We sell home fitness equipment through catalogues and web shops, and our customers ask for an adjustable bench for sit-ups and leg raises.
We need a sit-up bench that one person can set up, use in a living room and put away.

1. Volume is 30,000 a year. Factory cost, packed, is to be no more than €35.
2. It carries a 120 kg user. It must pass the ISO 20957-1 proof load for home use, 2.5 times body weight. Allow 250 N from each hand, 300 N from each ankle and 400 N from each knee.
3. The back support is at least 900 x 250 mm and turns downward by at least 10 degrees from one end to the other, so that the back can stretch past straight.
4. A user who sits down on its long edge, halfway along, must not tip the bench or bend anything (1,200 N).
5. The slope is adjustable, from 17 degrees or less to 20 degrees or more, in at least three settings that cannot slip under load.
6. The ankle hold adjusts over at least 120 mm. There is a hand hold at the high end for leg raises.
7. Open or folded, it stays within 1,650 mm long and 550 mm wide. Folded, it is at most 300 mm thick and locks in that state.
8. Mass is at most 12 kg, since people carry it upstairs.
9. Two anchor points take the hooks of exercise bands, up to 8 mm thick, each with a pull of 100 N in any direction.
10. All adjusting and folding is done by hand, without tools.
11. It is used indoors, with sweat and wet cloths. It must not mark or creep on hard floors.

Our factory cuts, bends, presses, machines and welds metal, and has paint and upholstery lines. Regular suppliers cover plastics, rubber, foam, wood products, castings, extrusions, textiles, plating and fasteners.

---

The proof load governs the frame: 2.5 x 120 kg is 2,943 N. I treat the bench as a beam between two floor tubes. With a base of about 1.37 m at the steepest setting, the worst bending is 2,943 x 1.37 / 4, or about 1,010 N m. With the load close to the board's high end, some 970 mm along a 1,340 mm base, the front foot takes 2.1 kN.

**One spine or two rails**

Two rails under the board's edges would support it directly. Two 30 x 30 x 1.5 tubes have 342 mm² of steel and, before corner radii, a section modulus of 3,100 mm³. One 38 x 38 x 2 tube has 288 mm² and 3,280 mm³, and needs one hinge instead of two. With a 12 kg limit I take the single spine.

After its corners are rounded the spine has about 3,100 mm³, so the proof load gives 325 MPa. S235 would yield. A 3 mm wall in S235 would only just reach its yield point, and would add nearly half to the tube's mass. S355 at 2 mm is the answer. Aluminium would help the mass, but it costs several times as much per kilo and softens beside welds, so €35 rules it out. The other tubes are S235.

**A board that arches**

Two flat panels at an angle would put a joint under the user's back. I use one arc instead. A 1,040 mm core of poplar plywood on a radius of 4,824 mm turns through 12 degrees from end to end. The spine is rolled to 4,800 mm about the same centre, so the core's underside stays 5 mm above it. The core is 12 mm thick and 284 mm wide, pressed to the arc, then drilled and routed. Moulded polyurethane foam, 26 mm thick in the middle, lies on it under a sewn PU leathercloth cover. The cover's side band is turned under and stapled.

Three pressed channels, 200 mm long, sit astride the spine and are welded down its sides. They carry the board when someone sits on its edge: 1,200 N there puts 147 N m into a strap beside the spine, about 107 MPa. At a bolt hole it can reach about 180 MPa if the core bears only on the strap's tip. Four M8 bolts run up through the two outer straps into tee nuts in the core, which just lies on the middle strap.

Both feet are 398 mm wide over their caps, so the line between their contact points lies about 185 mm from the centre, 40 mm beyond the board's edge at about 145. A rear foot of 298 mm would save 0.13 kg, but halfway along it would leave only about 7 mm, and at the low end only the bench's own weight would keep it down. With the proof load at that end, each rear cap takes about 1.5 kN, 166 mm out from the spine, which is about 162 MPa in the tube.

**Changing the slope**

A telescopic post at the high end changes the slope. Clamping the leg by friction is tempting, but 3 N m on an M8 knob gives about 1.9 kN, and two faces at a friction of 0.15 hold under 0.6 kN against the foot's 2.1. So a plain 8 mm stud passes through both walls of the post and of the leg. In double shear it sees about 21 MPa, and the knob only keeps it home.

The post is 42 x 42 x 1.5 and leans 14 degrees over the board; the leg is 35 x 35 x 1.5. All stud holes for the ankle bar are 50 mm apart. The leg has five settings over 200 mm, which tilt the board from 15 to 23 degrees. At the highest, 196 mm of leg is still in the post. There the post leans 18 degrees, so on a slippery floor the proof load also pushes the foot sideways with 2.1 kN x sin 18°, or 650 N. That bends the post to about 105 MPa and the leg to about 95. A nylon bush at the post's mouth and a nylon slider on the leg's top keep paint off paint. A tapping screw in a slot of the leg stops it from being pulled out.

The same stud carries the ankle bar. Four holes in the post give the ankles 150 mm of adjustment, and at every setting the leg has a hole behind each of them, so the bar can't go home without pinning the leg. The handlebar has two holes of its own at the top. Both bars are welded to identical pressed saddles, whose flanges lie along the post's sides and stop the bar turning. The bars are 25 x 1.5 tube. A hand's 250 N, 189 mm out, makes 47 N m: 77 MPa in plain tube, and about 135 at the middle, where the stud's head needs a hole in one wall. The knee bar is welded straight to the spine. Six moulded foam rollers, 75 x 120 mm, stretch over the bars.

**Folding without loading a knob**

The post swings under the board on an M10 bolt. A pressed bracket on the post reaches back over the spine, and body weight, which tries to spread the feet, presses its web down on the spine. That is the open stop. At the highest setting the foot's 2.1 kN acts 206 mm ahead of the pivot and the web's rear edge lies 80 mm behind it, so the web presses with 5.4 kN and the pivot carries 7.5 kN. A bare bolt in the thin spine would wear its holes. I weld a 35 mm tube across the spine's nose, bore it to 32 and press in two nylon bushes; they turn on a steel sleeve that the bolt clamps between the cheeks. Proof pressure in the bushes is about 15 MPa. The round nose keeps the same 9 mm from the post all through the fold.

A third knob clamps web and spine together, so the post doesn't swing when the bench is lifted. A 6 mm ring pin through cheeks and spine is a second lock when open, and locks the post at 76 degrees when folded.

**Making it at 30,000 a year**

Tubes are sawn and drilled; the leg's cope and slot are milled. Saddles, straps and bracket justify press tools. Each has one thickness, rounded corners and a bend radius of one thickness. The welded frames are powder coated, so moving fits leave room for the coat, and threads and the nose bore are masked. Nylon guides and knobs, and soft TPE caps and plugs, are injection moulded with draft. One knob, one saddle, one strap, one bar plug and one foot cap serve every place. Bolts, nuts, washers, tee nuts, knob inserts, ring pin, stop screw and staples are bought.

The nose tube is welded on first, then machined, and the pin's hole is drilled from its bore. The rest of the spine's parts follow, then the coat. After that come foot caps, bushes and sleeve; post, pivot bolt and ring pin; the upholstered board; and the knee rollers. Then the guide bush goes in, the leg, the stop screw, and the slider from above with the leg pushed right in. The post cap closes the top, and the two bars go on last.

**Against the brief**

- Cost: not costed. Stock tube, pressed channels and shared parts serve it, but the packed cost must be worked out against the €35 before release.
- Proof load: to be tested on a first bench. By calculation the spine (325 MPa against 355), the post and the leg hold, but where the web's edge bears on the spine's thin top wall I expect small spots to yield. The spine needs a welded pad there, to spread the 5.4 kN to its side walls. It isn't in the model yet, and has to be sized, with the web set to suit, before that test.
- Hand, ankle and knee loads: met; the handlebar is worst, at about 135 MPa against 235.
- Back support: met, about 1,045 x 289 mm, turning 12 degrees from end to end.
- Sitting on the edge: to be tested. The straps hold, and 40 mm is left against tipping all along the board, of which the soft caps and the leg's play use up a little. The light poplar core must be tested at the straps and tee nuts.
- Slope: met, 15 to 23 degrees in five pinned settings.
- Ankle hold: met, 150 mm. Hand hold: met.
- Size: met. It is at most 1,411 mm long open and about 1,460 folded, 473 wide, and about 262 thick folded and locked.
- Mass: to be tested. I estimate 11.9 kg. With a core of ordinary plywood, at 680 g/dm³, it would be about 12.5. The long leg, the three straps (about 0.7 kg) and the bushed hinge cost the excess, and I keep them for range, edge loads and wear. So the core's 3.5 dm³ are poplar plywood of at most 500 g/dm³, which saves 3.5 x 180 g, or about 0.6 kg. That leaves less than 0.1 kg for the spine's pad and the guard below. If they need more, steel must come out elsewhere, and the finished bench must be weighed.
- Band anchors: met. The 4 mm wire loops leave 15 mm over the tube, and a sideways 100 N gives about 215 MPa against 355.
- No tools: met. If the handlebar is in its lower hole, it must come out before the leg goes to its lowest setting.
- Sweat and wet cloths: to be tested. The cover wipes clean and most of the steel is coated or plated. The stop screw, the board's spring washers and the knobs' washers and inserts are bought zinc plated, since blackened ones would rust. The studs' threads, masked from the coat, get a wax film after it.
- Floors: soft caps serve this; marking and creep are to be tested.

Two looser points remain. The unloaded foot can rock by about 2 mm at the highest setting, and the folded post has about 2 degrees of play each way. The web also closes on the spine as the bench is opened, so a moulded guard must keep fingers out of that gap all through the fold. Its shape has to be worked out round the lock stud and tried with a test finger.

**Fingers can still be pinched**

Safe folding is missed: the model that follows doesn't have the guard, and that holds up its release.

design.py (build123d, millimetres) builds the pieces and their assembly, and ends with product, the parts list, where each made piece names the folder of its shop programs. Its other words: bodies: what moves as one, the first standing still; joins: how the copies of a body hold; joints: a tree, each at 0 in the pose drawn; after: joints that move first; holds_by: the pair that keeps a setting, or hand, or load; lifted: off the floor for this move; stops: copies that meet at the end of a range; order: each copy with the way it comes from, and how far; show: about six seconds of the product at work; comes_out: pulls right out; carries: the load of its use; yearly: how many are made in a year; spec: the ratings, loads, sizes and flows of such a product. Part 1 of 2:

FILE: design.py
"""Curved decline sit-up bench: an arched, padded board on a folding, telescopic post."""
from math import asin, ceil, cos, degrees, radians, sin, sqrt, tan

from build123d import *


WALL, SPINE_WALL, CORNER = 1.5, 2, 4  # of the steel tubes
DRAFT = 1  # of the mouldings
SOFT_GRIP, RING_H, RING_PITCH = 0.8, 0.4, 5  # interference and grip rings of the soft caps and plugs

# Floor tubes
FOOT_D, FRONT_SPAN, REAR_SPAN, BASE = 38, 398, 398, 1340  # spans over the caps; BASE from tube to tube
CAP_D, CAP_L, CAP_END, CAP_DISC, CAP_RIBS, CAP_GROOVE, CAP_GROOVE_W = 43, 35, 4, 34, 18, 1, 2
CAP_BORE = FOOT_D - SOFT_GRIP  # stretched over the tube
LOOP_X, LOOP_LEAN, LOOP_WIRE, LOOP_R, LOOP_LEG, LOOP_SPLAY = 143, 18, 4, 13, 22, 20

# Post and leg: heights run along the post from the front floor tube's axis
LEAN, POST, LEG, POST_FOOT, POST_TOP = 14, 42, 35, 132, 592
PITCH, FIRST_HOLE, HOLE = 50, 66, 9
ANKLE_AT, HANDLE_AT = FIRST_HOLE + 2 * PITCH, 542
POST_HOLES = [ANKLE_AT + k * PITCH for k in range(4)] + [HANDLE_AT - PITCH, HANDLE_AT]
LEG_TOP, LEG_HOLES = 428, [FIRST_HOLE + k * PITCH for k in range(8)]  # at each of its five settings it lies behind all four ankle holes
HANDLE_PASS = HANDLE_AT - 3 * PITCH  # lets the handlebar's stud through the leg at the lowest setting
COLLAR, COLLAR_H, LID_H = 46, 7, 2
BUSH_L, BUSH_PLAY, SLIDER_H, SLIDER_L, SLIDER_PLAY, SEAM_GROOVE = 29, 0.9, 3, 24, 0.8, 1  # the leg's two guides, with room for the powder, the bush's closing and the nylon's swelling
LEG_IN, LEG_OUT = FOOT_D / 2 + COLLAR_H - POST_FOOT, 2 * PITCH + 1  # its travel between the stops
STOP_Y, STOP_AT, STOP_D, STOP_PILOT, STOP_SLOT = -8, ANKLE_AT + 2.5 * PITCH, 5.5, 4.4, 8  # a screw in the post's far side runs in a slot of the leg
STOP_FROM, STOP_TO = STOP_AT + LEG_IN, STOP_AT + LEG_OUT - (STOP_SLOT - STOP_D) / 2
PLUG_DEEP, PLUG_WALL, PLUG_GRIP, RIB_H, RIB_W, RIB_LAND = 14, 1.6, 0.1, 0.3, 2, 3  # stems with crush ribs
LUG, LUG_BARB, LUG_HOLE, BUSH_LUG, SLIDER_LUG, LUG_ASIDE = 5, 0.7, 6, 21, 19, 9  # round snap lugs, and where they lie inside their tubes
POST_LUG_AT, LEG_LUG_AT = POST_FOOT + BUSH_LUG, LEG_TOP - SLIDER_LUG

# Bars, saddles and knobs
BAR_D, HANDLE_L, ANKLE_L, KNEE_L, GRIP_D, PLUG_D, PLUG_H = 25, 466, 289, 278, 33, 26, 3.5
ROLLER_L, ROLLER_D, ROLLER_WAIST, ROLLER_EDGE = 120, 75, 70, 12
GRIP_L = (HANDLE_L - ANKLE_L) / 2
FOAM_BORE, PLUG_STEM = BAR_D - 2, BAR_D - 2 * WALL + SOFT_GRIP  # stretched over the bar and squeezed into it
PLATE_CORNER = 5  # of the pressed parts
CHANNEL_W = POST + 1  # inside the saddles and the hinge bracket
SADDLE_H, SADDLE_DEEP, SADDLE_T = 42, 27, 3
BAR_STUD_L, STUD_THREAD, STUD_HEAD, STUD_HEAD_H = 65, 19, 12, 2.5  # plain where it crosses post and leg
STUD_HOLE, HEAD_HOLE = 8.2, 12.5  # in the saddle, and in the bar, which the stud's head locates
KNOB_D, KNOB_H, KNOB_DOME, KNOB_EDGE, KNOB_HOLE, LOBES, SCALLOP_R, SCALLOP_DEEP = 48, 22, 4, 5, 11.5, 7, 9, 3.5
KNOB_WALL, KNOB_SKIRT, HUB_D = 2.5, 5, 19

# Spine and hinge: places on the nose run from the arc's upper end
SLOPE, TAIL, ARCH_R, ARCH, SPINE_W = 24.9, 60, 4800, 11.5, 38  # straight from the rear tube, then one arc
KNEE_AT, LOCK_AT, CHEEK_TO, CHEEK_TOP, CHEEK_TIP = 100, 200, 302, 5, 3
PIVOT, PIVOT_HOLE, FOLD = 236, 10.5, 87
NOSE_D, NOSE_L, SLEEVE_D, SLEEVE_BORE, SLEEVE_L = 35, 39.7, 16, 10.2, CHANNEL_W - 0.5  # the nose tube turns on a sleeve that slips between the coated cheeks; the bolt clamps it
NOSE_BORE, NOSE_RAW_WALL, NOSE_LAND, NOSE_BEAD = 32, 2, 5, 2  # welded with this wall, land a side and fillet; then faced to NOSE_L and bored
PIVOT_BUSH_L, PIVOT_FLANGE, PIVOT_BODY, CORES, CORE_D = 15, 1.2, NOSE_BORE - 0.1, 12, 4.6
PIVOT_GRIP, PIVOT_CLOSES, PIVOT_PLAY = 0.3, 0.2, 0.3  # the bush's ribs in the nose tube, what that closes its bore by, and the play left
FOLD_LOCK, PIN_R, PIN_HOLE = 76, 27, 6.5  # a ring pin through the spine, PIN_R behind the pivot, locks it open and folded
SPINE_PIN_HOLE = 7.5  # takes up the pivot's float; the cheeks' holes stay close, for the pin's ball to catch behind
PIN_PLACES = [(PIVOT - PIN_R * cos(radians(fold)), SPINE_W / 2 + PIN_R * sin(radians(fold))) for fold in (0, FOLD_LOCK)]  # in the cheeks: along, deep
BRACKET_T, WEB_FROM, WEB_TO, CHEEK_REAR, CHEEK_LOW, RELIEF, SLOT_FROM, SLOT_W = 4, 156, 262.1, 28, 57, 8, 182, 10
STRAP_L, STRAP_W, STRAP_T, STRAP_ROOT, STRAP_TIP, STRAP_RISE, STRAP_Y = 200, 36, 2, 36, 10, 5, 400  # RISE: of its top over the spine
STRAP_NOTCH, STRAP_HOLES, STRAP_HOLE = SPINE_W + 0.4, 130, 12  # the wide holes take up the weldment's scatter

# Board: heights from the core's underside
BOARD_L, BOARD_W, BOARD_CORNER, BOARD_AT = 1040, 284, 40, 5.65  # BOARD_AT: its middle, in degrees along the arc
BOARD_H, CROWN, BOARD_EDGE, SEAM_H, TRIM_H, TRIM_LOW = 39, 3, 5, 31, 9, 2.5
LAP, LAP_STEP = 10, 6  # where a band's ends are sewn together
CORE, CLOTH, TRIM, SEAM_LAP, LAP_GAP = 12, 1, 1.5, 12, 0.2
TURN_UNDER, NOTCH, TABS, TAB_W = 20, 2, 4, 6  # the band's allowance is notched to flaps, and to tabs at the corners
BOARD_R = ARCH_R + SPINE_W / 2 + STRAP_RISE
SKIRT_END = sqrt((BOARD_R + SEAM_H - SEAM_LAP) ** 2 - (BOARD_L / 2 - BOARD_CORNER) ** 2) - BOARD_R  # level round the ends, where 8 of the lap are left
BOLT_PLACES = [(x, y) for y in (-STRAP_Y, STRAP_Y) for x in (-STRAP_HOLES / 2, STRAP_HOLES / 2)]

# Standard parts
M8, M10, M8_PITCH = 8, 10, 1.25
HEXAGON, HEAD_H, NUT_H, NUT_COLLAR = {M8: 13, M10: 16}, {M8: 5.3, M10: 6.4}, 8.4, 3  # ISO 4014, ISO 4017 and ISO 7040
PIVOT_WASHER, KNOB_WASHER = (10.5, 20, 2), (9, 28, 3)  # ISO 7089 M10 and ISO 7094 M8: bore, outside, thickness
BOARD_WASHER, SPRING_WASHER = (8.4, 24, 2), (8.4, 16, 0.5)  # ISO 7093 M8, and DIN 137 M8 pressed flat
HINGE_STUD_L, PIVOT_BOLT_L, PIVOT_THREAD, BOARD_BOLT_L = 60, 70, 26, 16
STOP_L, STOP_HEAD, STOP_HEAD_H = 9.5, 10.4, 4.5
PIN_D, PIN_GRIP, PIN_TIP, PIN_SHOULDER, PIN_TAB, PIN_RING, PIN_WIRE = 6, 55, 7, (10, 2), (3.5, 10), 25, 1.5
INSERT_L, INSERT_WAIST, INSERT_GROOVE = 12, 11.5, 3
TEE_HOLE, TEE_FLANGE, TEE_T, TEE_H, TEE_BARREL = 10, 22, 1.5, 11, 9.8
STAPLE_CROWN, STAPLE_LEG, STAPLE_T, STAPLE_W, STAPLE_IN, STAPLE_PITCH = 12.8, 10, 0.65, 0.95, 12, 48

UP = (Align.CENTER, Align.CENTER, Align.MIN)
DOWN = (Align.CENTER, Align.CENTER, Align.MAX)
TAPER = tan(radians(DRAFT))


def on_arch(angle, radius=ARCH_R):
    """A place on the spine's arc, in the spine's own frame: y uphill, z outward."""
    return Pos(0, TAIL, -ARCH_R) * Rot(-angle, 0, 0) * Pos(0, 0, radius)


def on_board(x, y, z=0):
    """A place z above the core's underside and y along it from its middle."""
    return Pos(x, 0, -BOARD_R) * Rot(-degrees(y / BOARD_R), 0, 0) * Pos(0, 0, BOARD_R + z)


def cope(side, wall=WALL, d=FOOT_D):
    """How far from a round tube's axis a square tube ends, its bore's edge on that tube."""
    return sqrt((d / 2) ** 2 - (side / 2 - wall) ** 2)


# Steel frame


def square_tube(side, plane, wall=WALL):
    with BuildSketch(plane) as section:
        RectangleRounded(side, side, CORNER)
        RectangleRounded(side - 2 * wall, side - 2 * wall, CORNER - wall, mode=Mode.SUBTRACT)
    return section.sketch


def round_tube(d, length, wall=WALL):
    with BuildPart() as tube:
        with BuildSketch(Plane.YZ):
            Circle(d / 2)
            Circle(d / 2 - wall, mode=Mode.SUBTRACT)
        extrude(amount=length / 2, both=True)
    return tube.part


def make_front_tube():
    return round_tube(FOOT_D, FRONT_SPAN - 2 * CAP_END)


def make_rear_tube():
    return round_tube(FOOT_D, REAR_SPAN - 2 * CAP_END)


def saddle_bar(length):
    with BuildPart() as bar:
        add(round_tube(BAR_D, length))
        Cylinder(HEAD_HOLE / 2, BAR_D, rotation=(90, 0, 0), align=UP, mode=Mode.SUBTRACT)
    return bar.part


def make_handlebar():
    return saddle_bar(HANDLE_L)


def make_ankle_bar():
    return saddle_bar(ANKLE_L)


def make_knee_bar():
    return round_tube(BAR_D, KNEE_L)


def make_nose_tube():  # closes the spine and rounds its end, so that the gap to the post is the same all through the fold
    """As faced and bored on the spine; the seam under the bracket's web is dressed flush in the same set-ups."""
    return round_tube(NOSE_D, NOSE_L, (NOSE_D - NOSE_BORE) / 2)


def make_pivot_sleeve():
    return round_tube(SLEEVE_D, SLEEVE_L, (SLEEVE_D - SLEEVE_BORE) / 2)


def make_post():
    with BuildPart() as post:
        extrude(square_tube(POST, Plane.XY.offset(POST_FOOT)), POST_TOP - POST_FOOT)
        with BuildSketch(Plane.XZ), Locations([(0, z) for z in POST_HOLES]):
            Circle(HOLE / 2)
        extrude(amount=POST, both=True, mode=Mode.SUBTRACT)
        with Locations((0, 0, POST_LUG_AT)):
            Cylinder(LUG_HOLE / 2, 2 * POST, rotation=(90, 0, 0), mode=Mode.SUBTRACT)
        with Locations((POST / 2, STOP_Y, STOP_AT)):
            Cylinder(STOP_PILOT / 2, 4 * WALL, rotation=(0, 90, 0), mode=Mode.SUBTRACT)
    return post.part


LEG_LUG_HOLES = [Rot(0, 0, 90 * k) * Pos(LUG_ASIDE, -LEG / 2, LEG_LUG_AT) * Rot(-90, 0, 0) for k in range(4)]


def make_leg():
    with BuildPart() as leg:
        extrude(square_tube(LEG, Plane.XY.offset(cope(LEG))), LEG_TOP - cope(LEG))
        Cylinder(FOOT_D / 2, 2 * LEG, rotation=(0, 90, 0), mode=Mode.SUBTRACT)
        with BuildSketch(Plane.XZ), Locations([(0, z) for z in (*LEG_HOLES, HANDLE_PASS)]):
            Circle(HOLE / 2)
        extrude(amount=LEG, both=True, mode=Mode.SUBTRACT)
        with BuildSketch(Plane.YZ):
            SlotCenterPoint((STOP_Y, (STOP_FROM + STOP_TO) / 2), (STOP_Y, STOP_TO), STOP_SLOT)
        extrude(amount=LEG, mode=Mode.SUBTRACT)
        with Locations(LEG_LUG_HOLES):
            Cylinder(LUG_HOLE / 2, 4 * WALL, mode=Mode.SUBTRACT)
    return leg.part


def make_spine():
    """Runs uphill along y from the rear floor tube's axis, under the board's middle."""
    nose, start = on_arch(ARCH), cope(SPINE_W, SPINE_WALL)
    with BuildPart() as spine:
        with BuildLine():
            Line((0, start, 0), (0, TAIL, 0))
            ThreePointArc([on_arch(a).position for a in (0, ARCH / 2, ARCH)])
            Line(nose.position, (nose * Pos(0, PIVOT - cope(SPINE_W, SPINE_WALL, NOSE_D), 0)).position)
        sweep(square_tube(SPINE_W, Plane.XZ.offset(-start), SPINE_WALL))
        Cylinder(FOOT_D / 2, 2 * SPINE_W, rotation=(0, 90, 0), mode=Mode.SUBTRACT)
        with Locations(nose * Pos(0, PIVOT, 0) * Rot(0, 90, 0)):
            Cylinder(NOSE_D / 2, 2 * SPINE_W, mode=Mode.SUBTRACT)
        with Locations(nose * Pos(0, PIVOT - PIN_R, 0) * Rot(0, 90, 0)):
            Cylinder(SPINE_PIN_HOLE / 2, 2 * SPINE_W, mode=Mode.SUBTRACT)
        with Locations(nose * Pos(0, LOCK_AT, 0)):
            Cylinder(HOLE / 2, 2 * SPINE_W, mode=Mode.SUBTRACT)
    return spine.part


SPLAY = radians(LOOP_SPLAY)
LOOP_Z = (FOOT_D / 2 + LOOP_WIRE / 2 - LOOP_R) / sin(SPLAY)  # its legs lie against the tube's flanks
LOOP_BEND = Vector(0, LOOP_R * cos(SPLAY), LOOP_R * sin(SPLAY))
LOOP_WAY = Vector(0, sin(SPLAY), -cos(SPLAY))
LOOP_FOOT = LOOP_BEND + LOOP_LEG * LOOP_WAY


def make_band_loop():
    """Stands astride the front floor tube."""
    with BuildPart() as loop:
        with BuildLine() as path:
            Line(LOOP_FOOT, LOOP_BEND)
            ThreePointArc(LOOP_BEND, (0, 0, LOOP_R), (0, -LOOP_BEND.Y, LOOP_BEND.Z))
            Line((0, -LOOP_BEND.Y, LOOP_BEND.Z), (0, -LOOP_FOOT.Y, LOOP_FOOT.Z))
        with BuildSketch(Plane(LOOP_FOOT, z_dir=LOOP_WAY)):
            Circle(LOOP_WIRE / 2)
        sweep(path=path.line)
    return loop.part


def channel(width, thickness, outline):
    """A pressed channel, its web's inside on z = 0 and its flanges hanging down, cut to a side outline."""
    with BuildPart() as pressed:
        with BuildSketch(Plane.XZ):
            with Locations((0, thickness)):
                RectangleRounded(width + 2 * thickness, 4 * POST, 2 * thickness, align=DOWN[1:])
            RectangleRounded(width, 4 * POST, thickness, align=DOWN[1:], mode=Mode.SUBTRACT)
        extrude(amount=CHEEK_TO, both=True)
        extrude(outline, POST, both=True, mode=Mode.INTERSECT)
    return pressed.part


def make_saddle():
    with BuildPart() as saddle:
        with BuildSketch(Plane.YZ, mode=Mode.PRIVATE) as outline:
            RectangleRounded(SADDLE_H, 2 * SADDLE_DEEP, PLATE_CORNER)
        add(channel(CHANNEL_W, SADDLE_T, outline.sketch))
        Hole(STUD_HOLE / 2)
    return saddle.part


def make_bar_stud():
    with BuildPart() as stud:
        Cylinder(STUD_HEAD / 2, STUD_HEAD_H, align=UP)
        Cylinder(M8 / 2, BAR_STUD_L, align=DOWN)
        fillet(stud.edges().sort_by(Axis.Z)[-1], STUD_HEAD_H / 5)
        chamfer(stud.edges().sort_by(Axis.Z)[0], 0.8 * M8_PITCH)
    return stud.part


def make_hinge_bracket():
    """Its web lies on the spine as the open stop, covers the hinge and butts on the post, which sets its reach; its cheeks go on over the post's sides."""
    with BuildPart() as bracket:
        with BuildSketch(Plane.YZ, mode=Mode.PRIVATE) as web:
            with Locations(((WEB_FROM + WEB_TO) / 2, 0)):
                Rectangle(WEB_TO - WEB_FROM, 2 * RELIEF)
        add(channel(CHANNEL_W, BRACKET_T, web.sketch))
        with BuildSketch(Plane.YZ.offset(CHANNEL_W / 2)):
            Polygon((WEB_FROM, -BRACKET_T), (WEB_FROM, -CHEEK_REAR), (PIVOT - PIN_R, -CHEEK_LOW), (CHEEK_TO, -CHEEK_LOW),
                    (CHEEK_TO, CHEEK_TOP), (WEB_TO, CHEEK_TOP), (WEB_TO, -BRACKET_T), align=None)
            SlotCenterPoint((WEB_TO + RELIEF / 2, CHEEK_TOP), (WEB_TO + RELIEF / 2, -BRACKET_T), RELIEF, mode=Mode.SUBTRACT)
            fillet(vertices().filter_by(lambda v: v.Y < -2 * RELIEF), PLATE_CORNER)
            fillet(vertices().group_by(Axis.Y)[-1], CHEEK_TIP)
        cheek = extrude(amount=BRACKET_T)
        mirror(cheek, Plane.YZ)
        with BuildSketch():  # the lock stud swings out through this slot
            SlotCenterPoint((0, (SLOT_FROM + LOCK_AT) / 2), (0, LOCK_AT), SLOT_W)
        extrude(amount=BRACKET_T, mode=Mode.SUBTRACT)
        with Locations((0, PIVOT, -SPINE_W / 2)):
            Cylinder(PIVOT_HOLE / 2, 2 * POST, rotation=(0, 90, 0), mode=Mode.SUBTRACT)
        with Locations([(0, y, -deep) for y, deep in PIN_PLACES]):
            Cylinder(PIN_HOLE / 2, 2 * POST, rotation=(0, 90, 0), mode=Mode.SUBTRACT)
    return bracket.part


def make_strap():
    """A channel under the board, notched to sit astride the spine; its flanges are welded all down the spine's sides."""
    tip, notch, seat = STRAP_L / 2, STRAP_NOTCH / 2, STRAP_T - STRAP_RISE
    with BuildPart() as strap:
        with BuildSketch(Plane.YZ, mode=Mode.PRIVATE) as outline:
            Polygon((0, STRAP_RISE), (0, seat), (notch, seat), (notch, -STRAP_ROOT), (tip, -STRAP_TIP), (tip, STRAP_RISE), align=None)
            mirror(about=Plane.YZ)
            fillet(vertices().filter_by(lambda v: v.Y < 0 and v.X), STRAP_T)
        add(channel(STRAP_W, STRAP_T, outline.sketch))
        with GridLocations(0, STRAP_HOLES, 1, 2):
            Hole(STRAP_HOLE / 2)
    return strap.part


# Board


def plan(inset):
    """The board's outline, set in, as a tall prism."""
    with BuildPart() as prism:
        with BuildSketch():
            RectangleRounded(BOARD_W - 2 * inset, BOARD_L - 2 * inset, BOARD_CORNER - inset)
        extrude(amount=3 * BOARD_H, both=True)
    return prism.part


def layer(inset, low, high, crown=0):
    """What lies inside that outline between two heights of the arch; with a crown, its top is domed and its edge rounded."""
    half = BOARD_W / 2 + 2 * TRIM
    with BuildPart() as slab:
        with BuildSketch(Plane(on_board(0, BOARD_L) * Rot(90, 0, 0))):
            with BuildLine():
                Polyline((half, high - crown), (half, low), (-half, low), (-half, high - crown))
                if crown:
                    ThreePointArc((-half, high - crown), (0, high), (half, high - crown))
                else:
                    Line((-half, high), (half, high))
            make_face()
        revolve(axis=Axis((0, 0, -BOARD_R), (1, 0, 0)), revolution_arc=degrees(2 * BOARD_L / BOARD_R))
        add(plan(inset), mode=Mode.INTERSECT)
        if crown:
            fillet(slab.faces().sort_by_distance((0, 0, high))[0].edges(), BOARD_EDGE - inset)
    return slab.part


def make_core():
    with BuildPart() as core:
        add(layer(0, 0, CORE))
        with Locations([on_board(x, y) for x, y in BOLT_PLACES]):
            Cylinder(TEE_HOLE / 2, 4 * CORE, mode=Mode.SUBTRACT)
    return core.part


def make_padding():
    return layer(CLOTH, CORE, BOARD_H - CLOTH, CROWN)


def make_cover():
    """The top panel; its allowance is turned down inside the side band and sewn to it."""
    with BuildPart() as cover:
        add(layer(0, SEAM_H - SEAM_LAP, BOARD_H, CROWN))
        add(layer(CLOTH, 0, BOARD_H - CLOTH, CROWN), mode=Mode.SUBTRACT)
        split(bisect_by=Plane.XY.offset(SKIRT_END))
    return cover.part


def band(out, thickness, low, top, meet):
    """A strip round the board, so far out from the core. At the low end, one end steps out and is sewn over the other, which begins at x = meet."""
    y, step = -BOARD_L / 2 - out - thickness / 2, thickness + LAP_GAP
    with BuildPart() as strip:
        add(plan(-out - thickness))
        add(plan(-out), mode=Mode.SUBTRACT)
        with Locations((0, y, 0)):
            Box(2 * meet, 2 * thickness, 6 * BOARD_H, mode=Mode.SUBTRACT)
        with BuildSketch():
            with BuildLine():
                FilletPolyline((-meet, y), (-meet + 1, y), (-meet + LAP_STEP - 1, y - step), (meet + LAP, y - step), radius=1.5 * thickness)
            trace(line_width=thickness)
        extrude(amount=3 * BOARD_H, both=True)
        add(layer(-BOARD_EDGE, low, top), mode=Mode.INTERSECT)
    return strip.part


BAND, EDGE_TRIM = (0, CLOTH), (CLOTH, TRIM)
BAND_MEET, TRIM_MEET = LAP_STEP / 2, LAP_STEP / 2 + LAP + LAP_GAP  # the trim's lap bridges the band's
RUN_X, RUN_Y, TAB_TURN = BOARD_W / 2 - BOARD_CORNER, BOARD_L / 2 - BOARD_CORNER, 90 / (TABS + 1)


def fold_under(x, y, turn, length, proud=0):
    """The band's fold where it faces turn degrees from +x, a corner's radius out from x, y: its place, its length, and the core's slopes along it and inward."""
    out = Vector(BOARD_CORNER + CLOTH / 2 + proud, 0).rotate(Axis.Z, turn)
    arch, along = asin((y + out.Y) / BOARD_R), cos(radians(turn))
    drop = BOARD_R * (1 - cos(arch)) + (length * along) ** 2 / 8 / BOARD_R + CLOTH / 2
    tilt, rise = degrees(arch) * along, degrees(arch) * sin(radians(turn))
    return Pos(x + out.X, y + out.Y, -drop) * Rot(0, 0, turn + 180) * Rot(tilt, 0, 0), length, tilt, rise

def at_corners(steps, length):
    corners = [(RUN_X, RUN_Y), (-RUN_X, RUN_Y), (-RUN_X, -RUN_Y), (RUN_X, -RUN_Y)]
    return [fold_under(x, y, 90 * n + k * TAB_TURN, length, CLOTH / 20) for n, (x, y) in enumerate(corners) for k in steps]


FLAPS = [fold_under(s * RUN_X, 2 * k * RUN_Y / 5, 90 - 90 * s, 2 * (RUN_Y / 5 - NOTCH)) for s in (-1, 1) for k in range(-2, 3)]
FLAPS += [fold_under(k * (RUN_X + NOTCH) / 2, s * RUN_Y, 90 * s, RUN_X - 3 * NOTCH) for s in (-1, 1) for k in (-1, 1)]
CORNER_TABS = at_corners(range(1, TABS + 1), TAB_W)

def flap(length, rise):
    """A length of the side band's allowance, turned under along x."""
    with BuildPart() as turned:
        with BuildSketch(Plane.XZ):
            with BuildLine():
                FilletPolyline((0, 3 * NOTCH), (0, 0), Vector(TURN_UNDER, 0).rotate(Axis.Z, rise), radius=1.5 * CLOTH)
            trace(line_width=CLOTH)
        extrude(amount=length / 2, both=True)
    return turned.part


def make_side_band():
    with BuildPart() as side_band:
        add(band(*BAND, NOTCH, SEAM_H, BAND_MEET))
        add([place * flap(length, rise) for place, length, _, rise in FLAPS + CORNER_TABS])
    return side_band.part


def make_edge_trim():
    """Sewn on over the side band's lower edge."""
    return band(*EDGE_TRIM, -TRIM_LOW, TRIM_H, TRIM_MEET)


# Foam and mouldings


def make_roller():
    half, bulge = ROLLER_L / 2, ROLLER_D / 2
    shoulder = half - 1.5 * ROLLER_EDGE
    with BuildPart() as roller:
        with BuildSketch():
            with BuildLine():
                Polyline((shoulder, bulge), (half, bulge), (half, FOAM_BORE / 2), (-half, FOAM_BORE / 2), (-half, bulge), (-shoulder, bulge))
                ThreePointArc((-shoulder, bulge), (0, ROLLER_WAIST / 2), (shoulder, bulge))
            make_face()
            crests = vertices().group_by(Axis.Y)[-1].sort_by(Axis.X)
            fillet([crests[0], crests[-1]], ROLLER_EDGE)
            fillet(vertices().filter_by(lambda v: abs(abs(v.X) - shoulder) < 0.01), ROLLER_D / 2)
        revolve(axis=Axis.X)
    return roller.part


def make_grip():
    return round_tube(GRIP_D, GRIP_L, (GRIP_D - FOAM_BORE) / 2)


def make_foot_cap():
    """The tube's end seats on z = 0."""
    r, rim, face = CAP_D / 2, CAP_END - CAP_L, CAP_END - CAP_GROOVE
    with BuildPart() as cap:
        with BuildSketch(Plane.XZ):
            with BuildLine():
                Polyline((r - 2 * CAP_GROOVE, face), (0, face), (0, rim), (r, rim), (r, rim / 3))
                TangentArc((r, rim / 3), (r - 2 * CAP_GROOVE, face), tangent=(0, 1))
            make_face()
        revolve(axis=Axis.Z)
        with PolarLocations(r, CAP_RIBS, 180 / CAP_RIBS):
            Box(2 * CAP_GROOVE, CAP_GROOVE_W, 2 * CAP_L, mode=Mode.SUBTRACT)
        Cylinder(CAP_DISC / 2, CAP_END, align=UP)
        Cylinder(CAP_BORE / 2, CAP_L, align=DOWN, mode=Mode.SUBTRACT)
        with Locations([(0, 0, rim + k * RING_PITCH) for k in (1, 2)]):
            Torus(CAP_BORE / 2 + RING_H, 2 * RING_H)
    return cap.part


def lobed(inset, crest, *hub):
    """The knob's grip, domed from its crest and closed by the hub's outline; with an inset, the room inside it."""
    r, top = KNOB_D / 2 - inset, KNOB_H - inset
    shoulder = (r - (top - KNOB_DOME - KNOB_SKIRT) * TAPER, top - KNOB_DOME)
    with BuildPart() as grip:
        with BuildSketch(Plane.XZ):
            with BuildLine():
                Polyline(crest, *hub, (r, KNOB_SKIRT), shoulder)
                TangentArc(crest, shoulder, tangent=(1, -0.1))
            make_face()
            fillet(vertices().sort_by_distance((*shoulder, 0))[0], KNOB_EDGE - inset)
        revolve(axis=Axis.Z)
        with PolarLocations(KNOB_D / 2 + SCALLOP_R - SCALLOP_DEEP, LOBES, 180 / LOBES):
            Cone(SCALLOP_R + inset, SCALLOP_R + inset + 2 * KNOB_H * TAPER, 2 * KNOB_H, align=UP, mode=Mode.SUBTRACT)
        if not inset:
            fillet(grip.edges(Select.LAST).filter_by(lambda e: e.center().Z > KNOB_SKIRT + 1), KNOB_WALL)
    return grip.part


def make_knob():
    """Moulded round its insert, which is flush with the hub's face at z = 0 and clamps steel on steel; cored from below."""
    hub = (HUB_D / 2 + KNOB_SKIRT * TAPER, KNOB_SKIRT)
    bore = [(KNOB_HOLE / 2, KNOB_H), (KNOB_HOLE / 2 - (KNOB_H - INSERT_L) * TAPER, INSERT_L), (HOLE / 2, INSERT_L), (HOLE / 2, 0)]
    with BuildPart() as knob:
        add(lobed(0, *bore, (HUB_D / 2, 0), hub))
        add(lobed(KNOB_WALL, (HUB_D / 2 + KNOB_H * TAPER, KNOB_H - KNOB_WALL - 0.5), hub), mode=Mode.SUBTRACT)
        add(make_insert(), mode=Mode.SUBTRACT)
    return knob.part


def make_bar_plug():
    """The bar's end seats on z = 0."""
    r, stem, hollow = PLUG_D / 2, PLUG_STEM / 2, PLUG_STEM / 2 - 1.25 * PLUG_WALL
    with BuildPart() as plug:
        with BuildSketch(Plane.XZ):
            with BuildLine():
                Polyline((0, PLUG_H), (0, PLUG_H - PLUG_WALL), (hollow - PLUG_DEEP * TAPER, 0), (hollow, -PLUG_DEEP), (stem - 1, -PLUG_DEEP),
                         (stem, RIB_LAND - PLUG_DEEP), (stem, 0), (r, 0), (r, 1))
                TangentArc((0, PLUG_H), (r, 1), tangent=(1, 0))
            make_face()
            fillet(vertices().sort_by_distance((hollow, 0, 0))[0], PLUG_WALL)
        revolve(axis=Axis.Z)
        with Locations([(0, 0, RING_PITCH * (k - 2) + RING_H) for k in (0, 1)]):
            Torus(stem - RING_H, 2 * RING_H)
    return plug.part


def ribbed_stem(side, deep, grip, ribs=4):
    """Goes up from z = 0 into a square tube. A hard stem is centred by its ribs and held by two lugs; a soft one is held by its ribs."""
    inside = side - 2 * WALL
    with BuildPart() as rib:
        Cylinder(RIB_W / 2, RIB_LAND, align=UP)
        extrude(rib.faces().sort_by(Axis.Z)[-1], deep - 2 * RIB_LAND, taper=4 * DRAFT if grip == SOFT_GRIP else 0.6 * DRAFT)
    with BuildPart() as stem:
        with BuildSketch():
            RectangleRounded(inside - RIB_H, inside - RIB_H, CORNER - WALL)
        extrude(amount=deep, taper=DRAFT / 2)
        with PolarLocations((inside + grip - RIB_W) / 2, 4), GridLocations(0, 0.6 * side / (ribs - 1), 1, ribs):
            add(rib.part)
    return stem.part


def snap_lugs(side, deep, aside=0):
    """Two on opposite sides of a stem, each so far aside from the middle."""
    inside, catch = side / 2 - WALL, deep - LUG / 2
    root, tip = inside - 2 * RIB_H, inside + LUG_BARB
    with BuildPart() as lug:
        with BuildSketch(Plane.YZ.offset(aside)):
            Polygon((root, catch), (tip, catch), (tip, catch + LUG / 4), (root, catch + LUG), align=None)
        extrude(amount=LUG, both=True)
        with Locations((aside, 0, deep)):
            Cylinder(LUG / 2, side, rotation=(90, 0, 0), mode=Mode.INTERSECT)
    return [lug.part, Rot(0, 0, 180) * lug.part]


def square_plug(side, head, height, corner, deep, grip, ribs=4):
    """The tube's end seats on z = 0."""
    hollow = side - 2 * (WALL + RIB_H + PLUG_WALL)
    with BuildPart() as plug:
        with BuildSketch():
            RectangleRounded(head, head, corner)
        extrude(amount=-height)
        fillet(plug.edges().group_by(Axis.Z)[0], height / 2)
        add(ribbed_stem(side, deep, grip, ribs))
        with BuildSketch(Plane.XY.offset(deep)):
            RectangleRounded(hollow, hollow, PLUG_WALL)
        extrude(amount=-deep, taper=DRAFT / 2, mode=Mode.SUBTRACT)
        fillet(plug.faces().sort_by_distance((0, 0, 0))[0].edges(), PLUG_WALL / 2)
    return plug.part


def make_post_cap():
    return square_plug(POST, POST, LID_H, CORNER, PLUG_DEEP, SOFT_GRIP)


SLIDER_W = POST - 2 * WALL - SLIDER_PLAY


def make_leg_slider():
    """Caps the leg and guides its top. It fits any way round: on each side a groove clears the post's seam and burrs, and a notch the stud."""
    floor, half = LEG_TOP - LEG_HOLES[-1] - HOLE / 2 - 1, HOLE / 2 + 0.5
    with BuildPart() as slider:
        add(square_plug(LEG, SLIDER_W, SLIDER_H, CORNER - WALL, SLIDER_L, PLUG_GRIP, 2))
        chamfer(slider.faces().sort_by(Axis.Z)[-1].outer_wire().edges(), PLUG_WALL / 2)
        with PolarLocations(SLIDER_W / 2, 4):
            Box(2 * SEAM_GROOVE, LEG / 2, 2 * SLIDER_H, mode=Mode.SUBTRACT)
        with BuildSketch(Plane.XZ):
            with Locations((0, floor)):
                Trapezoid(2 * half, SLIDER_L, 90 + DRAFT, align=UP[1:])
            fillet(vertices().group_by(Axis.Y)[0], PLUG_WALL)
        across = extrude(amount=LEG, both=True, mode=Mode.SUBTRACT)
        add(across, rotation=(0, 0, 90), mode=Mode.SUBTRACT)
        add(snap_lugs(LEG, SLIDER_LUG, LUG_ASIDE))
    return slider.part


def make_pivot_bush():
    """The nose tube's end seats on z = 0; pressed in on crush ribs, and captive behind the bracket's cheek; cored from inside."""
    outer, inner = PIVOT_BODY / 2, (SLEEVE_D + PIVOT_PLAY + PIVOT_CLOSES) / 2
    slope, flange = 0.6 * PIVOT_BUSH_L * TAPER, NOSE_D / 2 - 0.5
    with BuildPart() as rib:  # it bites all the way to its lead-in
        Cylinder(RIB_W / 2, RIB_LAND, align=UP)
        extrude(rib.faces().sort_by(Axis.Z)[-1], PIVOT_BUSH_L - 2 * RIB_LAND, taper=0.6 * DRAFT)
        extrude(rib.faces().sort_by(Axis.Z)[-1], RIB_W, taper=15)
    with BuildPart() as bush:
        with BuildSketch(Plane.XZ):
            Polygon((inner, -PIVOT_FLANGE), (flange - PIVOT_FLANGE, -PIVOT_FLANGE), (flange, -PIVOT_FLANGE / 2), (flange, 0),  # bevelled to clear the bracket's bend
                    (outer, 0), (outer - slope, PIVOT_BUSH_L), (inner + 1.1 * slope, PIVOT_BUSH_L), align=None)
            chamfer(vertices().sort_by_distance((outer, PIVOT_BUSH_L, 0))[0], PLUG_WALL / 4)
        revolve(axis=Axis.Z)
        with PolarLocations((NOSE_BORE + PIVOT_GRIP - RIB_W) / 2, CORES):
            add(rib.part)
        with Locations((0, 0, PLUG_WALL / 2)), PolarLocations((outer + inner) / 2, CORES):
            Cone(CORE_D / 2 - 2 * slope, CORE_D / 2, PIVOT_BUSH_L, align=UP, mode=Mode.SUBTRACT)
    return bush.part


def make_guide_bush():
    """The post's end seats on z = 0, where the bore is narrowest; the collar is cored from below."""
    bore = LEG + BUSH_PLAY
    with BuildPart() as bush:
        with BuildSketch():
            RectangleRounded(COLLAR, COLLAR, CORNER)
        extrude(amount=-COLLAR_H, taper=DRAFT)
        with BuildSketch(Plane.XY.offset(-COLLAR_H)):
            RectangleRounded(COLLAR - 2 * PLUG_WALL, COLLAR - 2 * PLUG_WALL, CORNER)
            RectangleRounded(POST - 2 * WALL, POST - 2 * WALL, CORNER - WALL, mode=Mode.SUBTRACT)
        extrude(amount=COLLAR_H - LID_H, taper=DRAFT, mode=Mode.SUBTRACT)
        add(ribbed_stem(POST, BUSH_L, PLUG_GRIP))
        add(snap_lugs(POST, BUSH_LUG))
        for reach in (BUSH_L, -COLLAR_H):
            with BuildSketch():
                RectangleRounded(bore, bore, CORNER - WALL)
            extrude(amount=reach, taper=-DRAFT / 2, mode=Mode.SUBTRACT)
    return bush.part


# Standard parts


def hexagon(d, height):
    with BuildPart() as blank:
        with BuildSketch():
            RegularPolygon(HEXAGON[d] / 2, 6, major_radius=False)
        extrude(amount=height)
    return blank.part


def make_bolt(d, length):
    with BuildPart() as bolt:
        add(hexagon(d, HEAD_H[d]))
        Cylinder(d / 2, length, align=DOWN)
    return bolt.part


def make_stop_screw():
    with BuildPart() as screw:
        Cylinder(STOP_HEAD / 2, STOP_HEAD_H, align=UP)
        fillet(screw.edges().sort_by(Axis.Z)[-1], STOP_HEAD_H / 2)
        Cylinder(STOP_D / 2, STOP_L, align=DOWN)
        chamfer(screw.edges().sort_by(Axis.Z)[0], STOP_D / 3)
    return screw.part


PIN_EYE = PIN_TAB[1] - 2 * PIN_WIRE


def make_fold_pin():
    with BuildPart() as pin:  # the sprung ball at its tip is drawn pressed in
        Cylinder(PIN_SHOULDER[0] / 2, PIN_SHOULDER[1], align=UP)
        Box(PIN_TAB[0], PIN_D, PIN_TAB[1], align=UP)
        with Locations((0, 0, PIN_EYE)):
            Cylinder(PIN_WIRE / 2 + 0.5, PIN_D, rotation=(0, 90, 0), mode=Mode.SUBTRACT)
        Cylinder(PIN_D / 2, PIN_GRIP + PIN_TIP, align=DOWN)
        chamfer(pin.edges().sort_by(Axis.Z)[0], PIN_D / 6)
    return pin.part


def make_pin_ring():
    r = (PIN_RING - PIN_WIRE) / 2
    with BuildPart() as ring, Locations((0, 0, PIN_EYE + r)):
        Torus(r, PIN_WIRE / 2, rotation=(90, 0, 0))
    return ring.part


def make_lock_nut():
    with BuildPart() as nut:
        add(hexagon(M10, NUT_H))
        Cylinder(HEXAGON[M10] / 2 - 1, NUT_H + NUT_COLLAR, align=UP)
        Hole(M10 / 2)
    return nut.part


def make_insert():
    with BuildPart() as insert:
        add(hexagon(M8, INSERT_L))
        with BuildSketch(Plane.XY.offset(INSERT_L / 2)):
            Circle(HEXAGON[M8])
            Circle(INSERT_WAIST / 2, mode=Mode.SUBTRACT)
        extrude(amount=INSERT_GROOVE / 2, both=True, mode=Mode.SUBTRACT)
        Hole(M8 / 2)
    return insert.part


def make_washer(bore, outside, thickness):
    with BuildPart() as washer:
        Cylinder(outside / 2, thickness, align=UP)
        Hole(bore / 2)
    return washer.part


def make_tee_nut():
    with BuildPart() as nut:  # its four prongs bite into the plywood and are left undrawn
        Cylinder(TEE_FLANGE / 2, TEE_T, align=UP)
        Cylinder(TEE_BARREL / 2, TEE_H - TEE_T, align=DOWN)
        Hole(M8 / 2)
    return nut.part


def make_staple():
    with BuildPart() as staple:
        with BuildSketch(Plane.XZ):
            with Locations((0, STAPLE_T)):
                Rectangle(STAPLE_CROWN, STAPLE_LEG, align=DOWN[1:])
            Rectangle(STAPLE_CROWN - 2 * STAPLE_T, STAPLE_LEG, align=DOWN[1:], mode=Mode.SUBTRACT)
        extrude(amount=STAPLE_W / 2, both=True)
    return staple.part


# Places


def ends(place, length):
    """Both ends of something that lies along x, z pointing outward."""
    return [place * Rot(0, turn, 0) * Pos(0, 0, length / 2) for turn in (-90, 90)]


FLIP = Rot(180, 0, 0)
LEANING = Pos(0, 0, CAP_D / 2) * Rot(LEAN, 0, 0)
SPINE = Pos(0, -BASE, CAP_D / 2) * Rot(SLOPE, 0, 0)
HINGE = SPINE * on_arch(ARCH)
AXLE = HINGE * Pos(0, PIVOT, 0)
BOARD = SPINE * on_arch(BOARD_AT, BOARD_R)
SADDLES = [LEANING * Pos(0, POST / 2, z) * Rot(-90, 0, 0) for z in (HANDLE_AT, ANKLE_AT)]
BARS = [place * Pos(0, 0, SADDLE_T + BAR_D / 2) * Rot(90, 0, 0) for place in SADDLES] + [HINGE * Pos(0, KNEE_AT, (SPINE_W + BAR_D) / 2)]
SEATS = [place * Pos(0, 0, -POST) * FLIP for place in SADDLES] + [HINGE * Pos(0, LOCK_AT, SPINE_W / 2 + BRACKET_T)]
KNOBS = [seat * Pos(0, 0, KNOB_WASHER[2]) for seat in SEATS]
CHEEKS = ends(AXLE, CHANNEL_W + 2 * BRACKET_T)
PIN = ends(AXLE * Pos(0, -PIN_R, 0), CHANNEL_W + 2 * BRACKET_T)[1]
UNDER_STRAPS = [BOARD * on_board(x, y, -STRAP_T) * FLIP for x, y in BOLT_PLACES]
PLUGS = [end for bar, length in zip(BARS, (HANDLE_L, ANKLE_L, KNEE_L)) for end in ends(bar, length)]
CAPS = ends(LEANING, FRONT_SPAN - 2 * CAP_END) + ends(SPINE, REAR_SPAN - 2 * CAP_END)
STAPLES = [place * Rot(0, -rise, 0) * Pos(STAPLE_IN, 0, -CLOTH / 2) * spot * Rot(0, 0, 90)  # at the corners, each holds two tabs
           for place, length, _, rise in FLAPS + at_corners((1.5, 3.5), STAPLE_CROWN) for spot in GridLocations(0, STAPLE_PITCH, 1, ceil(length / STAPLE_PITCH)).local_locations]

if __name__ == "__main__":
    roller, grip, cap, plug, knob = make_roller(), make_grip(), make_foot_cap(), make_bar_plug(), make_knob()
    saddle, loop, strap, staple, tee_nut = make_saddle(), make_band_loop(), make_strap(), make_staple(), make_tee_nut()
    assembly = Compound(children=[
        SPINE * make_spine(),  # Spine-1
        SPINE * make_rear_tube(),  # Rear tube-1
        BARS[2] * make_knee_bar(),  # Knee bar-1
        HINGE * Pos(0, LOCK_AT, -SPINE_W / 2) * FLIP * make_bolt(M8, HINGE_STUD_L),  # Hinge stud-1
        AXLE * make_nose_tube(),  # Nose tube-1
        *[place * FLIP * make_pivot_bush() for place in ends(AXLE, NOSE_L)],  # Pivot bush
        *[BOARD * on_board(0, y, -STRAP_T) * Rot(0, 0, 90) * strap for y in (-STRAP_Y, 0, STRAP_Y)],  # Strap
        BOARD * make_core(),  # Core-1
        BOARD * make_padding(),  # Padding-1
        BOARD * make_cover(),  # Cover-1
        BOARD * make_side_band(),  # Side band-1
        BOARD * make_edge_trim(),  # Edge trim-1
        *[BOARD * place * FLIP * staple for place in STAPLES],  # Staple
        *[BOARD * on_board(x, y, CORE) * tee_nut for x, y in BOLT_PLACES],  # Tee nut
        *[place * make_washer(*BOARD_WASHER) for place in UNDER_STRAPS],  # Board washer
        *[place * Pos(0, 0, BOARD_WASHER[2]) * make_washer(*SPRING_WASHER) for place in UNDER_STRAPS],  # Spring washer
        *[place * Pos(0, 0, BOARD_WASHER[2] + SPRING_WASHER[2]) * make_bolt(M8, BOARD_BOLT_L) for place in UNDER_STRAPS],  # Board bolt
        LEANING * make_post(),  # Post-1
        HINGE * Pos(0, 0, SPINE_W / 2) * make_hinge_bracket(),  # Hinge bracket-1
        AXLE * make_pivot_sleeve(),  # Pivot sleeve-1
        *[place * make_washer(*PIVOT_WASHER) for place in CHEEKS],  # Pivot washer
        CHEEKS[0] * Pos(0, 0, PIVOT_WASHER[2]) * make_bolt(M10, PIVOT_BOLT_L),  # Pivot bolt-1
        CHEEKS[1] * Pos(0, 0, PIVOT_WASHER[2]) * make_lock_nut(),  # Lock nut-1
        PIN * make_fold_pin(),  # Fold pin-1
        PIN * make_pin_ring(),  # Pin ring-1
        LEANING * Pos(POST / 2, STOP_Y, STOP_AT) * Rot(0, 90, 0) * make_stop_screw(),  # Stop screw-1
        LEANING * Pos(0, 0, POST_TOP) * FLIP * make_post_cap(),  # Post cap-1
        LEANING * Pos(0, 0, POST_FOOT) * make_guide_bush(),  # Guide bush-1
        LEANING * make_leg(),  # Leg-1
        LEANING * Pos(0, 0, LEG_TOP) * FLIP * make_leg_slider(),  # Leg slider-1
        LEANING * make_front_tube(),  # Front tube-1
        *[LEANING * Rot(LOOP_LEAN, 0, 0) * Pos(x, 0, LOOP_Z) * loop for x in (-LOOP_X, LOOP_X)],  # Band loop
        BARS[0] * make_handlebar(),  # Handlebar-1

        BARS[1] * make_ankle_bar(),  # Ankle bar-1
        *[place * saddle for place in SADDLES],  # Saddle
        *[place * Pos(0, 0, SADDLE_T) * make_bar_stud() for place in SADDLES],  # Bar stud
        *[seat * make_washer(*KNOB_WASHER) for seat in SEATS],  # Knob washer
        *[place * knob for place in KNOBS],  # Knob
        *[place * make_insert() for place in KNOBS],  # Knob insert
        *[bar * Pos(s * (span - ROLLER_L) / 2, 0, 0) * roller for bar, span in zip(BARS, (ANKLE_L, ANKLE_L, KNEE_L)) for s in (-1, 1)],  # Roller

        *[BARS[0] * Pos(s * (HANDLE_L - GRIP_L) / 2, 0, 0) * grip for s in (-1, 1)],  # Grip
        *[place * plug for place in PLUGS],  # Bar plug
        *[place * cap for place in CAPS],  # Foot cap
    ])


def at(place):
    return list(place.position)


def way(place, sign=1):
    return list(Plane(place).z_dir * sign)


def copies(name, *numbers):
    return [f"{name}-{n}" for n in numbers]


def made(material, finish, *names):
    return {name: {"folder": name.lower().replace(" ", "_"), "material": material, "finish": finish} for name in names}


def put(names, direction=None, travel=60):
    return {"put": names, "from": direction, "travel": travel} if direction else {"put": names}


def both_ends(name, first, travel):
    return [put([f"{name}-{first + k}"], [s, 0, 0], travel) for k, s in enumerate((-1, 1))]


def bar_steps(n, bar):
    """The stud's head is projection welded to a saddle; the bar drops over that head and is welded across the back."""
    return [put([f"Saddle-{n}"]), put([f"Bar stud-{n}"], BEHIND, 70), put([bar], BEHIND)]


def knob_steps(n):
    return [put([f"Knob washer-{n}"], way(KNOBS[n - 1]), 30), put([f"@knob {n}"], way(KNOBS[n - 1]), 30)]


STEEL, STRONG_STEEL, STUD_STEEL = "mild steel S235", "structural steel S355", "cold-heading steel C10C"
PAINT, FOAM, BLACK = "#26262a paint", "#161616 foam", "#1e1e20 plastic"
ALONG, BEHIND, ABOVE, BELOW = way(LEANING), way(SADDLES[0]), way(BOARD), way(BOARD, -1)
OUT = 70  # a bar's stud is clear of the post, and the fold pin of the cheeks
OFF = 58 * 360
RING_PIN = {"bought": f"detent pin {PIN_D} x {PIN_GRIP} with ring, zinc steel", "material": "mild steel", "finish": "zinc steel"}
BAR_OF = {1: "Handlebar-1", 2: "Handlebar-1", 3: "Ankle bar-1", 4: "Ankle bar-1", 5: "Knee bar-1", 6: "Knee bar-1"}

product = {
    "name": "Curved sit-up bench",
    "yearly": 30000,
    "pieces": {
        **made(STEEL, PAINT, "Post", "Leg", "Front tube", "Rear tube", "Nose tube", "Handlebar", "Ankle bar", "Knee bar", "Saddle", "Hinge bracket", "Strap"),
        **made(STRONG_STEEL, PAINT, "Spine", "Band loop"),  # the spine bears 2.5 times the rated load, the proof of ISO 20957-1
        **made(STUD_STEEL, PAINT, "Bar stud"),
        **made(STEEL, "zinc steel", "Pivot sleeve"),
        **made("poplar plywood", "plywood", "Core"),  # at most 500 g/dm3, to keep the bench within 12 kg
        **made("foam", FOAM, "Padding", "Roller", "Grip"),  # polyurethane in the board and nitrile on the bars
        **made("leather", "#38393c leather", "Cover"),  # these three are PU leathercloth
        **made("leather", "#232325 leather", "Side band"),
        **made("leather", "#d01c14 leather", "Edge trim"),
        **made("TPE", BLACK, "Foot cap", "Post cap"),
        **made("TPE", "#d01c14 plastic", "Bar plug"),
        **made("PA6", BLACK, "Knob", "Guide bush", "Leg slider", "Pivot bush"),
        "Hinge stud": {"bought": f"ISO4017 M8x{HINGE_STUD_L}", "finish": "blackened steel"},  # unplated for welding, and capped for the powder coat
        "Knob insert": {"bought": f"moulding insert M8 x {INSERT_L}, hexagon 13 with a groove, zinc steel", "material": "mild steel", "finish": "zinc steel", "grams": 8,
                        "threads": [{"male": False, "d": M8, "pitch": M8_PITCH, "from": [0, 0, 0], "to": [0, 0, INSERT_L]}]},
        "Knob washer": {"bought": "extra large washer ISO7094 M8, 28 x 3, zinc steel", "material": "mild steel", "finish": "zinc steel", "grams": 13},
        "Pivot bolt": {"bought": f"hexagon bolt ISO 4014 M10 x {PIVOT_BOLT_L}, class 8.8, zinc plated", "material": "bolt steel 23MnB4", "finish": "zinc steel", "grams": 54,
                       "threads": [{"male": True, "d": M10, "pitch": 1.5, "from": [0, 0, PIVOT_THREAD - PIVOT_BOLT_L], "to": [0, 0, -PIVOT_BOLT_L]}]},
        "Lock nut": {"bought": "ISO7040 M10"},  # drawn up tight on the sleeve
        "Pivot washer": {"bought": "ISO7089 M10"},
        "Fold pin": {**RING_PIN, "grams": 16},
        "Pin ring": {**RING_PIN, "grams": 1},
        "Stop screw": {"bought": f"TAPPING {STOP_D}x{STOP_L}", "finish": "zinc steel"},
        "Board bolt": {"bought": f"ISO4017 M8x{BOARD_BOLT_L}"},
        "Spring washer": {"bought": "DIN137 M8", "finish": "zinc steel"},
        "Board washer": {"bought": "large or penny washer ISO7093 M8, 24 x 2, zinc steel", "material": "mild steel", "finish": "zinc steel", "grams": 6.2},
        "Tee nut": {"bought": "tee nut M8 x 11, four prongs, steel", "material": "mild steel", "finish": "zinc steel", "grams": 6.1,
                    "threads": [{"male": False, "d": M8, "pitch": M8_PITCH, "from": [0, 0, TEE_T - TEE_H], "to": [0, 0, TEE_T]}]},
        "Staple": {"bought": "staple 80/10, crown 12.8 x leg 10, upholstery", "material": "zinc steel", "finish": "zinc steel", "grams": 0.15},
    },
    "bodies": {
        "frame": ["Spine-1"],
        "post": ["Post-1", "Hinge bracket-1", "Post cap-1", "Guide bush-1", "Stop screw-1", "Pivot sleeve-1", "Pivot bolt-1", "Lock nut-1", *copies("Pivot washer", 1, 2)],
        "fold pin": ["Fold pin-1", "Pin ring-1"],
        "leg": ["Leg-1", "Leg slider-1", "Front tube-1", *copies("Band loop", 1, 2), *copies("Foot cap", 1, 2)],
        "handlebar": ["Handlebar-1", "Saddle-1", "Bar stud-1", *copies("Roller", 1, 2), *copies("Grip", 1, 2), *copies("Bar plug", 1, 2)],
        "ankle bar": ["Ankle bar-1", "Saddle-2", "Bar stud-2", *copies("Roller", 3, 4), *copies("Bar plug", 3, 4)],
        "top knob": ["Knob-1", "Knob insert-1", "Knob washer-1"],  # each washer is loose, and is taken off with its knob
        "ankle knob": ["Knob-2", "Knob insert-2", "Knob washer-2"],
        "hinge knob": ["Knob-3", "Knob insert-3", "Knob washer-3"],
    },
    "joins": [
        *[[name, "Spine-1", "weld"] for name in ("Rear tube-1", "Nose tube-1", "Knee bar-1", "Hinge stud-1", *copies("Strap", 1, 2, 3))],  # MIG
        *[[name, "Front tube-1", "weld"] for name in ("Leg-1", "Band loop-1", "Band loop-2")],
        ["Hinge bracket-1", "Post-1", "weld"],
        *[[name, f"Saddle-{n}", "weld"] for n, bar in ((1, "Handlebar-1"), (2, "Ankle bar-1")) for name in (f"Bar stud-{n}", bar)],
        *[[f"Knob-{n}", f"Knob insert-{n}", "overmould"] for n in (1, 2, 3)],
        *[[f"{name}-{n}", bar, "press"] for name in ("Roller", "Bar plug") for n, bar in BAR_OF.items()],  # rollers, grips and foot caps are stretched on
        *[[grip, "Handlebar-1", "press"] for grip in copies("Grip", 1, 2)],
        *[[f"Foot cap-{n}", "Front tube-1" if n < 3 else "Rear tube-1", "press"] for n in (1, 2, 3, 4)],
        *[[bush, "Nose tube-1", "press"] for bush in copies("Pivot bush", 1, 2)],
        ["Post cap-1", "Post-1", "press"], ["Guide bush-1", "Post-1", "snap"], ["Leg slider-1", "Leg-1", "snap"],
        ["Padding-1", "Core-1", "glue"], ["Cover-1", "Side band-1", "sew"], ["Edge trim-1", "Side band-1", "sew"],
    ],
    "joints": [
        {"name": "hinge knob", "type": "screw", "on": "frame", "moves": "hinge knob", "at": at(KNOBS[2]), "axis": way(KNOBS[2]), "pitch": M8_PITCH, "range": [0, OFF], "comes_out": True},
        {"name": "fold", "type": "hinge", "on": "frame", "moves": "post", "at": at(AXLE), "axis": [-1, 0, 0], "range": [0, FOLD],
         "after": {"hinge knob": OFF, "fold pin": OUT}, "holds_by": ["Fold pin-1", "Hinge bracket-1"], "lifted": True},  # open, the knob clamps it as well
        {"name": "fold pin", "type": "slide", "on": "frame", "moves": "fold pin", "at": at(PIN), "axis": [1, 0, 0], "range": [0, OUT], "comes_out": True},
        {"name": "top knob", "type": "screw", "on": "handlebar", "moves": "top knob", "at": at(KNOBS[0]), "axis": way(KNOBS[0]), "pitch": M8_PITCH, "range": [0, OFF], "comes_out": True},
        {"name": "ankle knob", "type": "screw", "on": "ankle bar", "moves": "ankle knob", "at": at(KNOBS[1]), "axis": way(KNOBS[1]), "pitch": M8_PITCH, "range": [0, OFF], "comes_out": True},
        {"name": "handlebar", "type": "slide", "on": "post", "moves": "handlebar", "at": at(SADDLES[0]), "axis": BEHIND, "range": [0, OUT],
         "after": {"top knob": OFF}, "holds_by": "hand", "comes_out": True},  # by hand only while drawn out: its knob clamps it in either top hole
        {"name": "ankle bar", "type": "slide", "on": "post", "moves": "ankle bar", "at": at(SADDLES[1]), "axis": BEHIND, "range": [0, OUT],
         "after": {"ankle knob": OFF}, "holds_by": "hand", "comes_out": True},  # likewise, in any of the four lower holes
        {"name": "height", "type": "slide", "on": "post", "moves": "leg", "at": at(LEANING * Pos(0, 0, POST_FOOT)), "axis": way(LEANING, -1),
         "range": [LEG_IN, LEG_OUT], "after": {"ankle knob": OFF, "ankle bar": OUT}, "holds_by": ["Bar stud-2", "Leg-1"], "lifted": True},  # five settings, from -100 to 100
    ],
    "stops": [
        {"joint": "handlebar", "at": 0, "between": ["Saddle-1", "Post-1"]},
        {"joint": "ankle bar", "at": 0, "between": ["Saddle-2", "Post-1"]},
        {"joint": "fold", "at": 0, "between": ["Spine-1", "Hinge bracket-1"]},
        {"joint": "fold", "at": FOLD, "between": ["Spine-1", "Knob-2"]},  # with the ankle bar in its lowest hole
        {"joint": "height", "at": LEG_IN, "between": ["Guide bush-1", "Front tube-1"]},
        {"joint": "height", "at": LEG_OUT, "between": ["Stop screw-1", "Leg-1"]},
        {"joint": "fold pin", "at": 0, "between": ["Fold pin-1", "Hinge bracket-1"]},
    ],
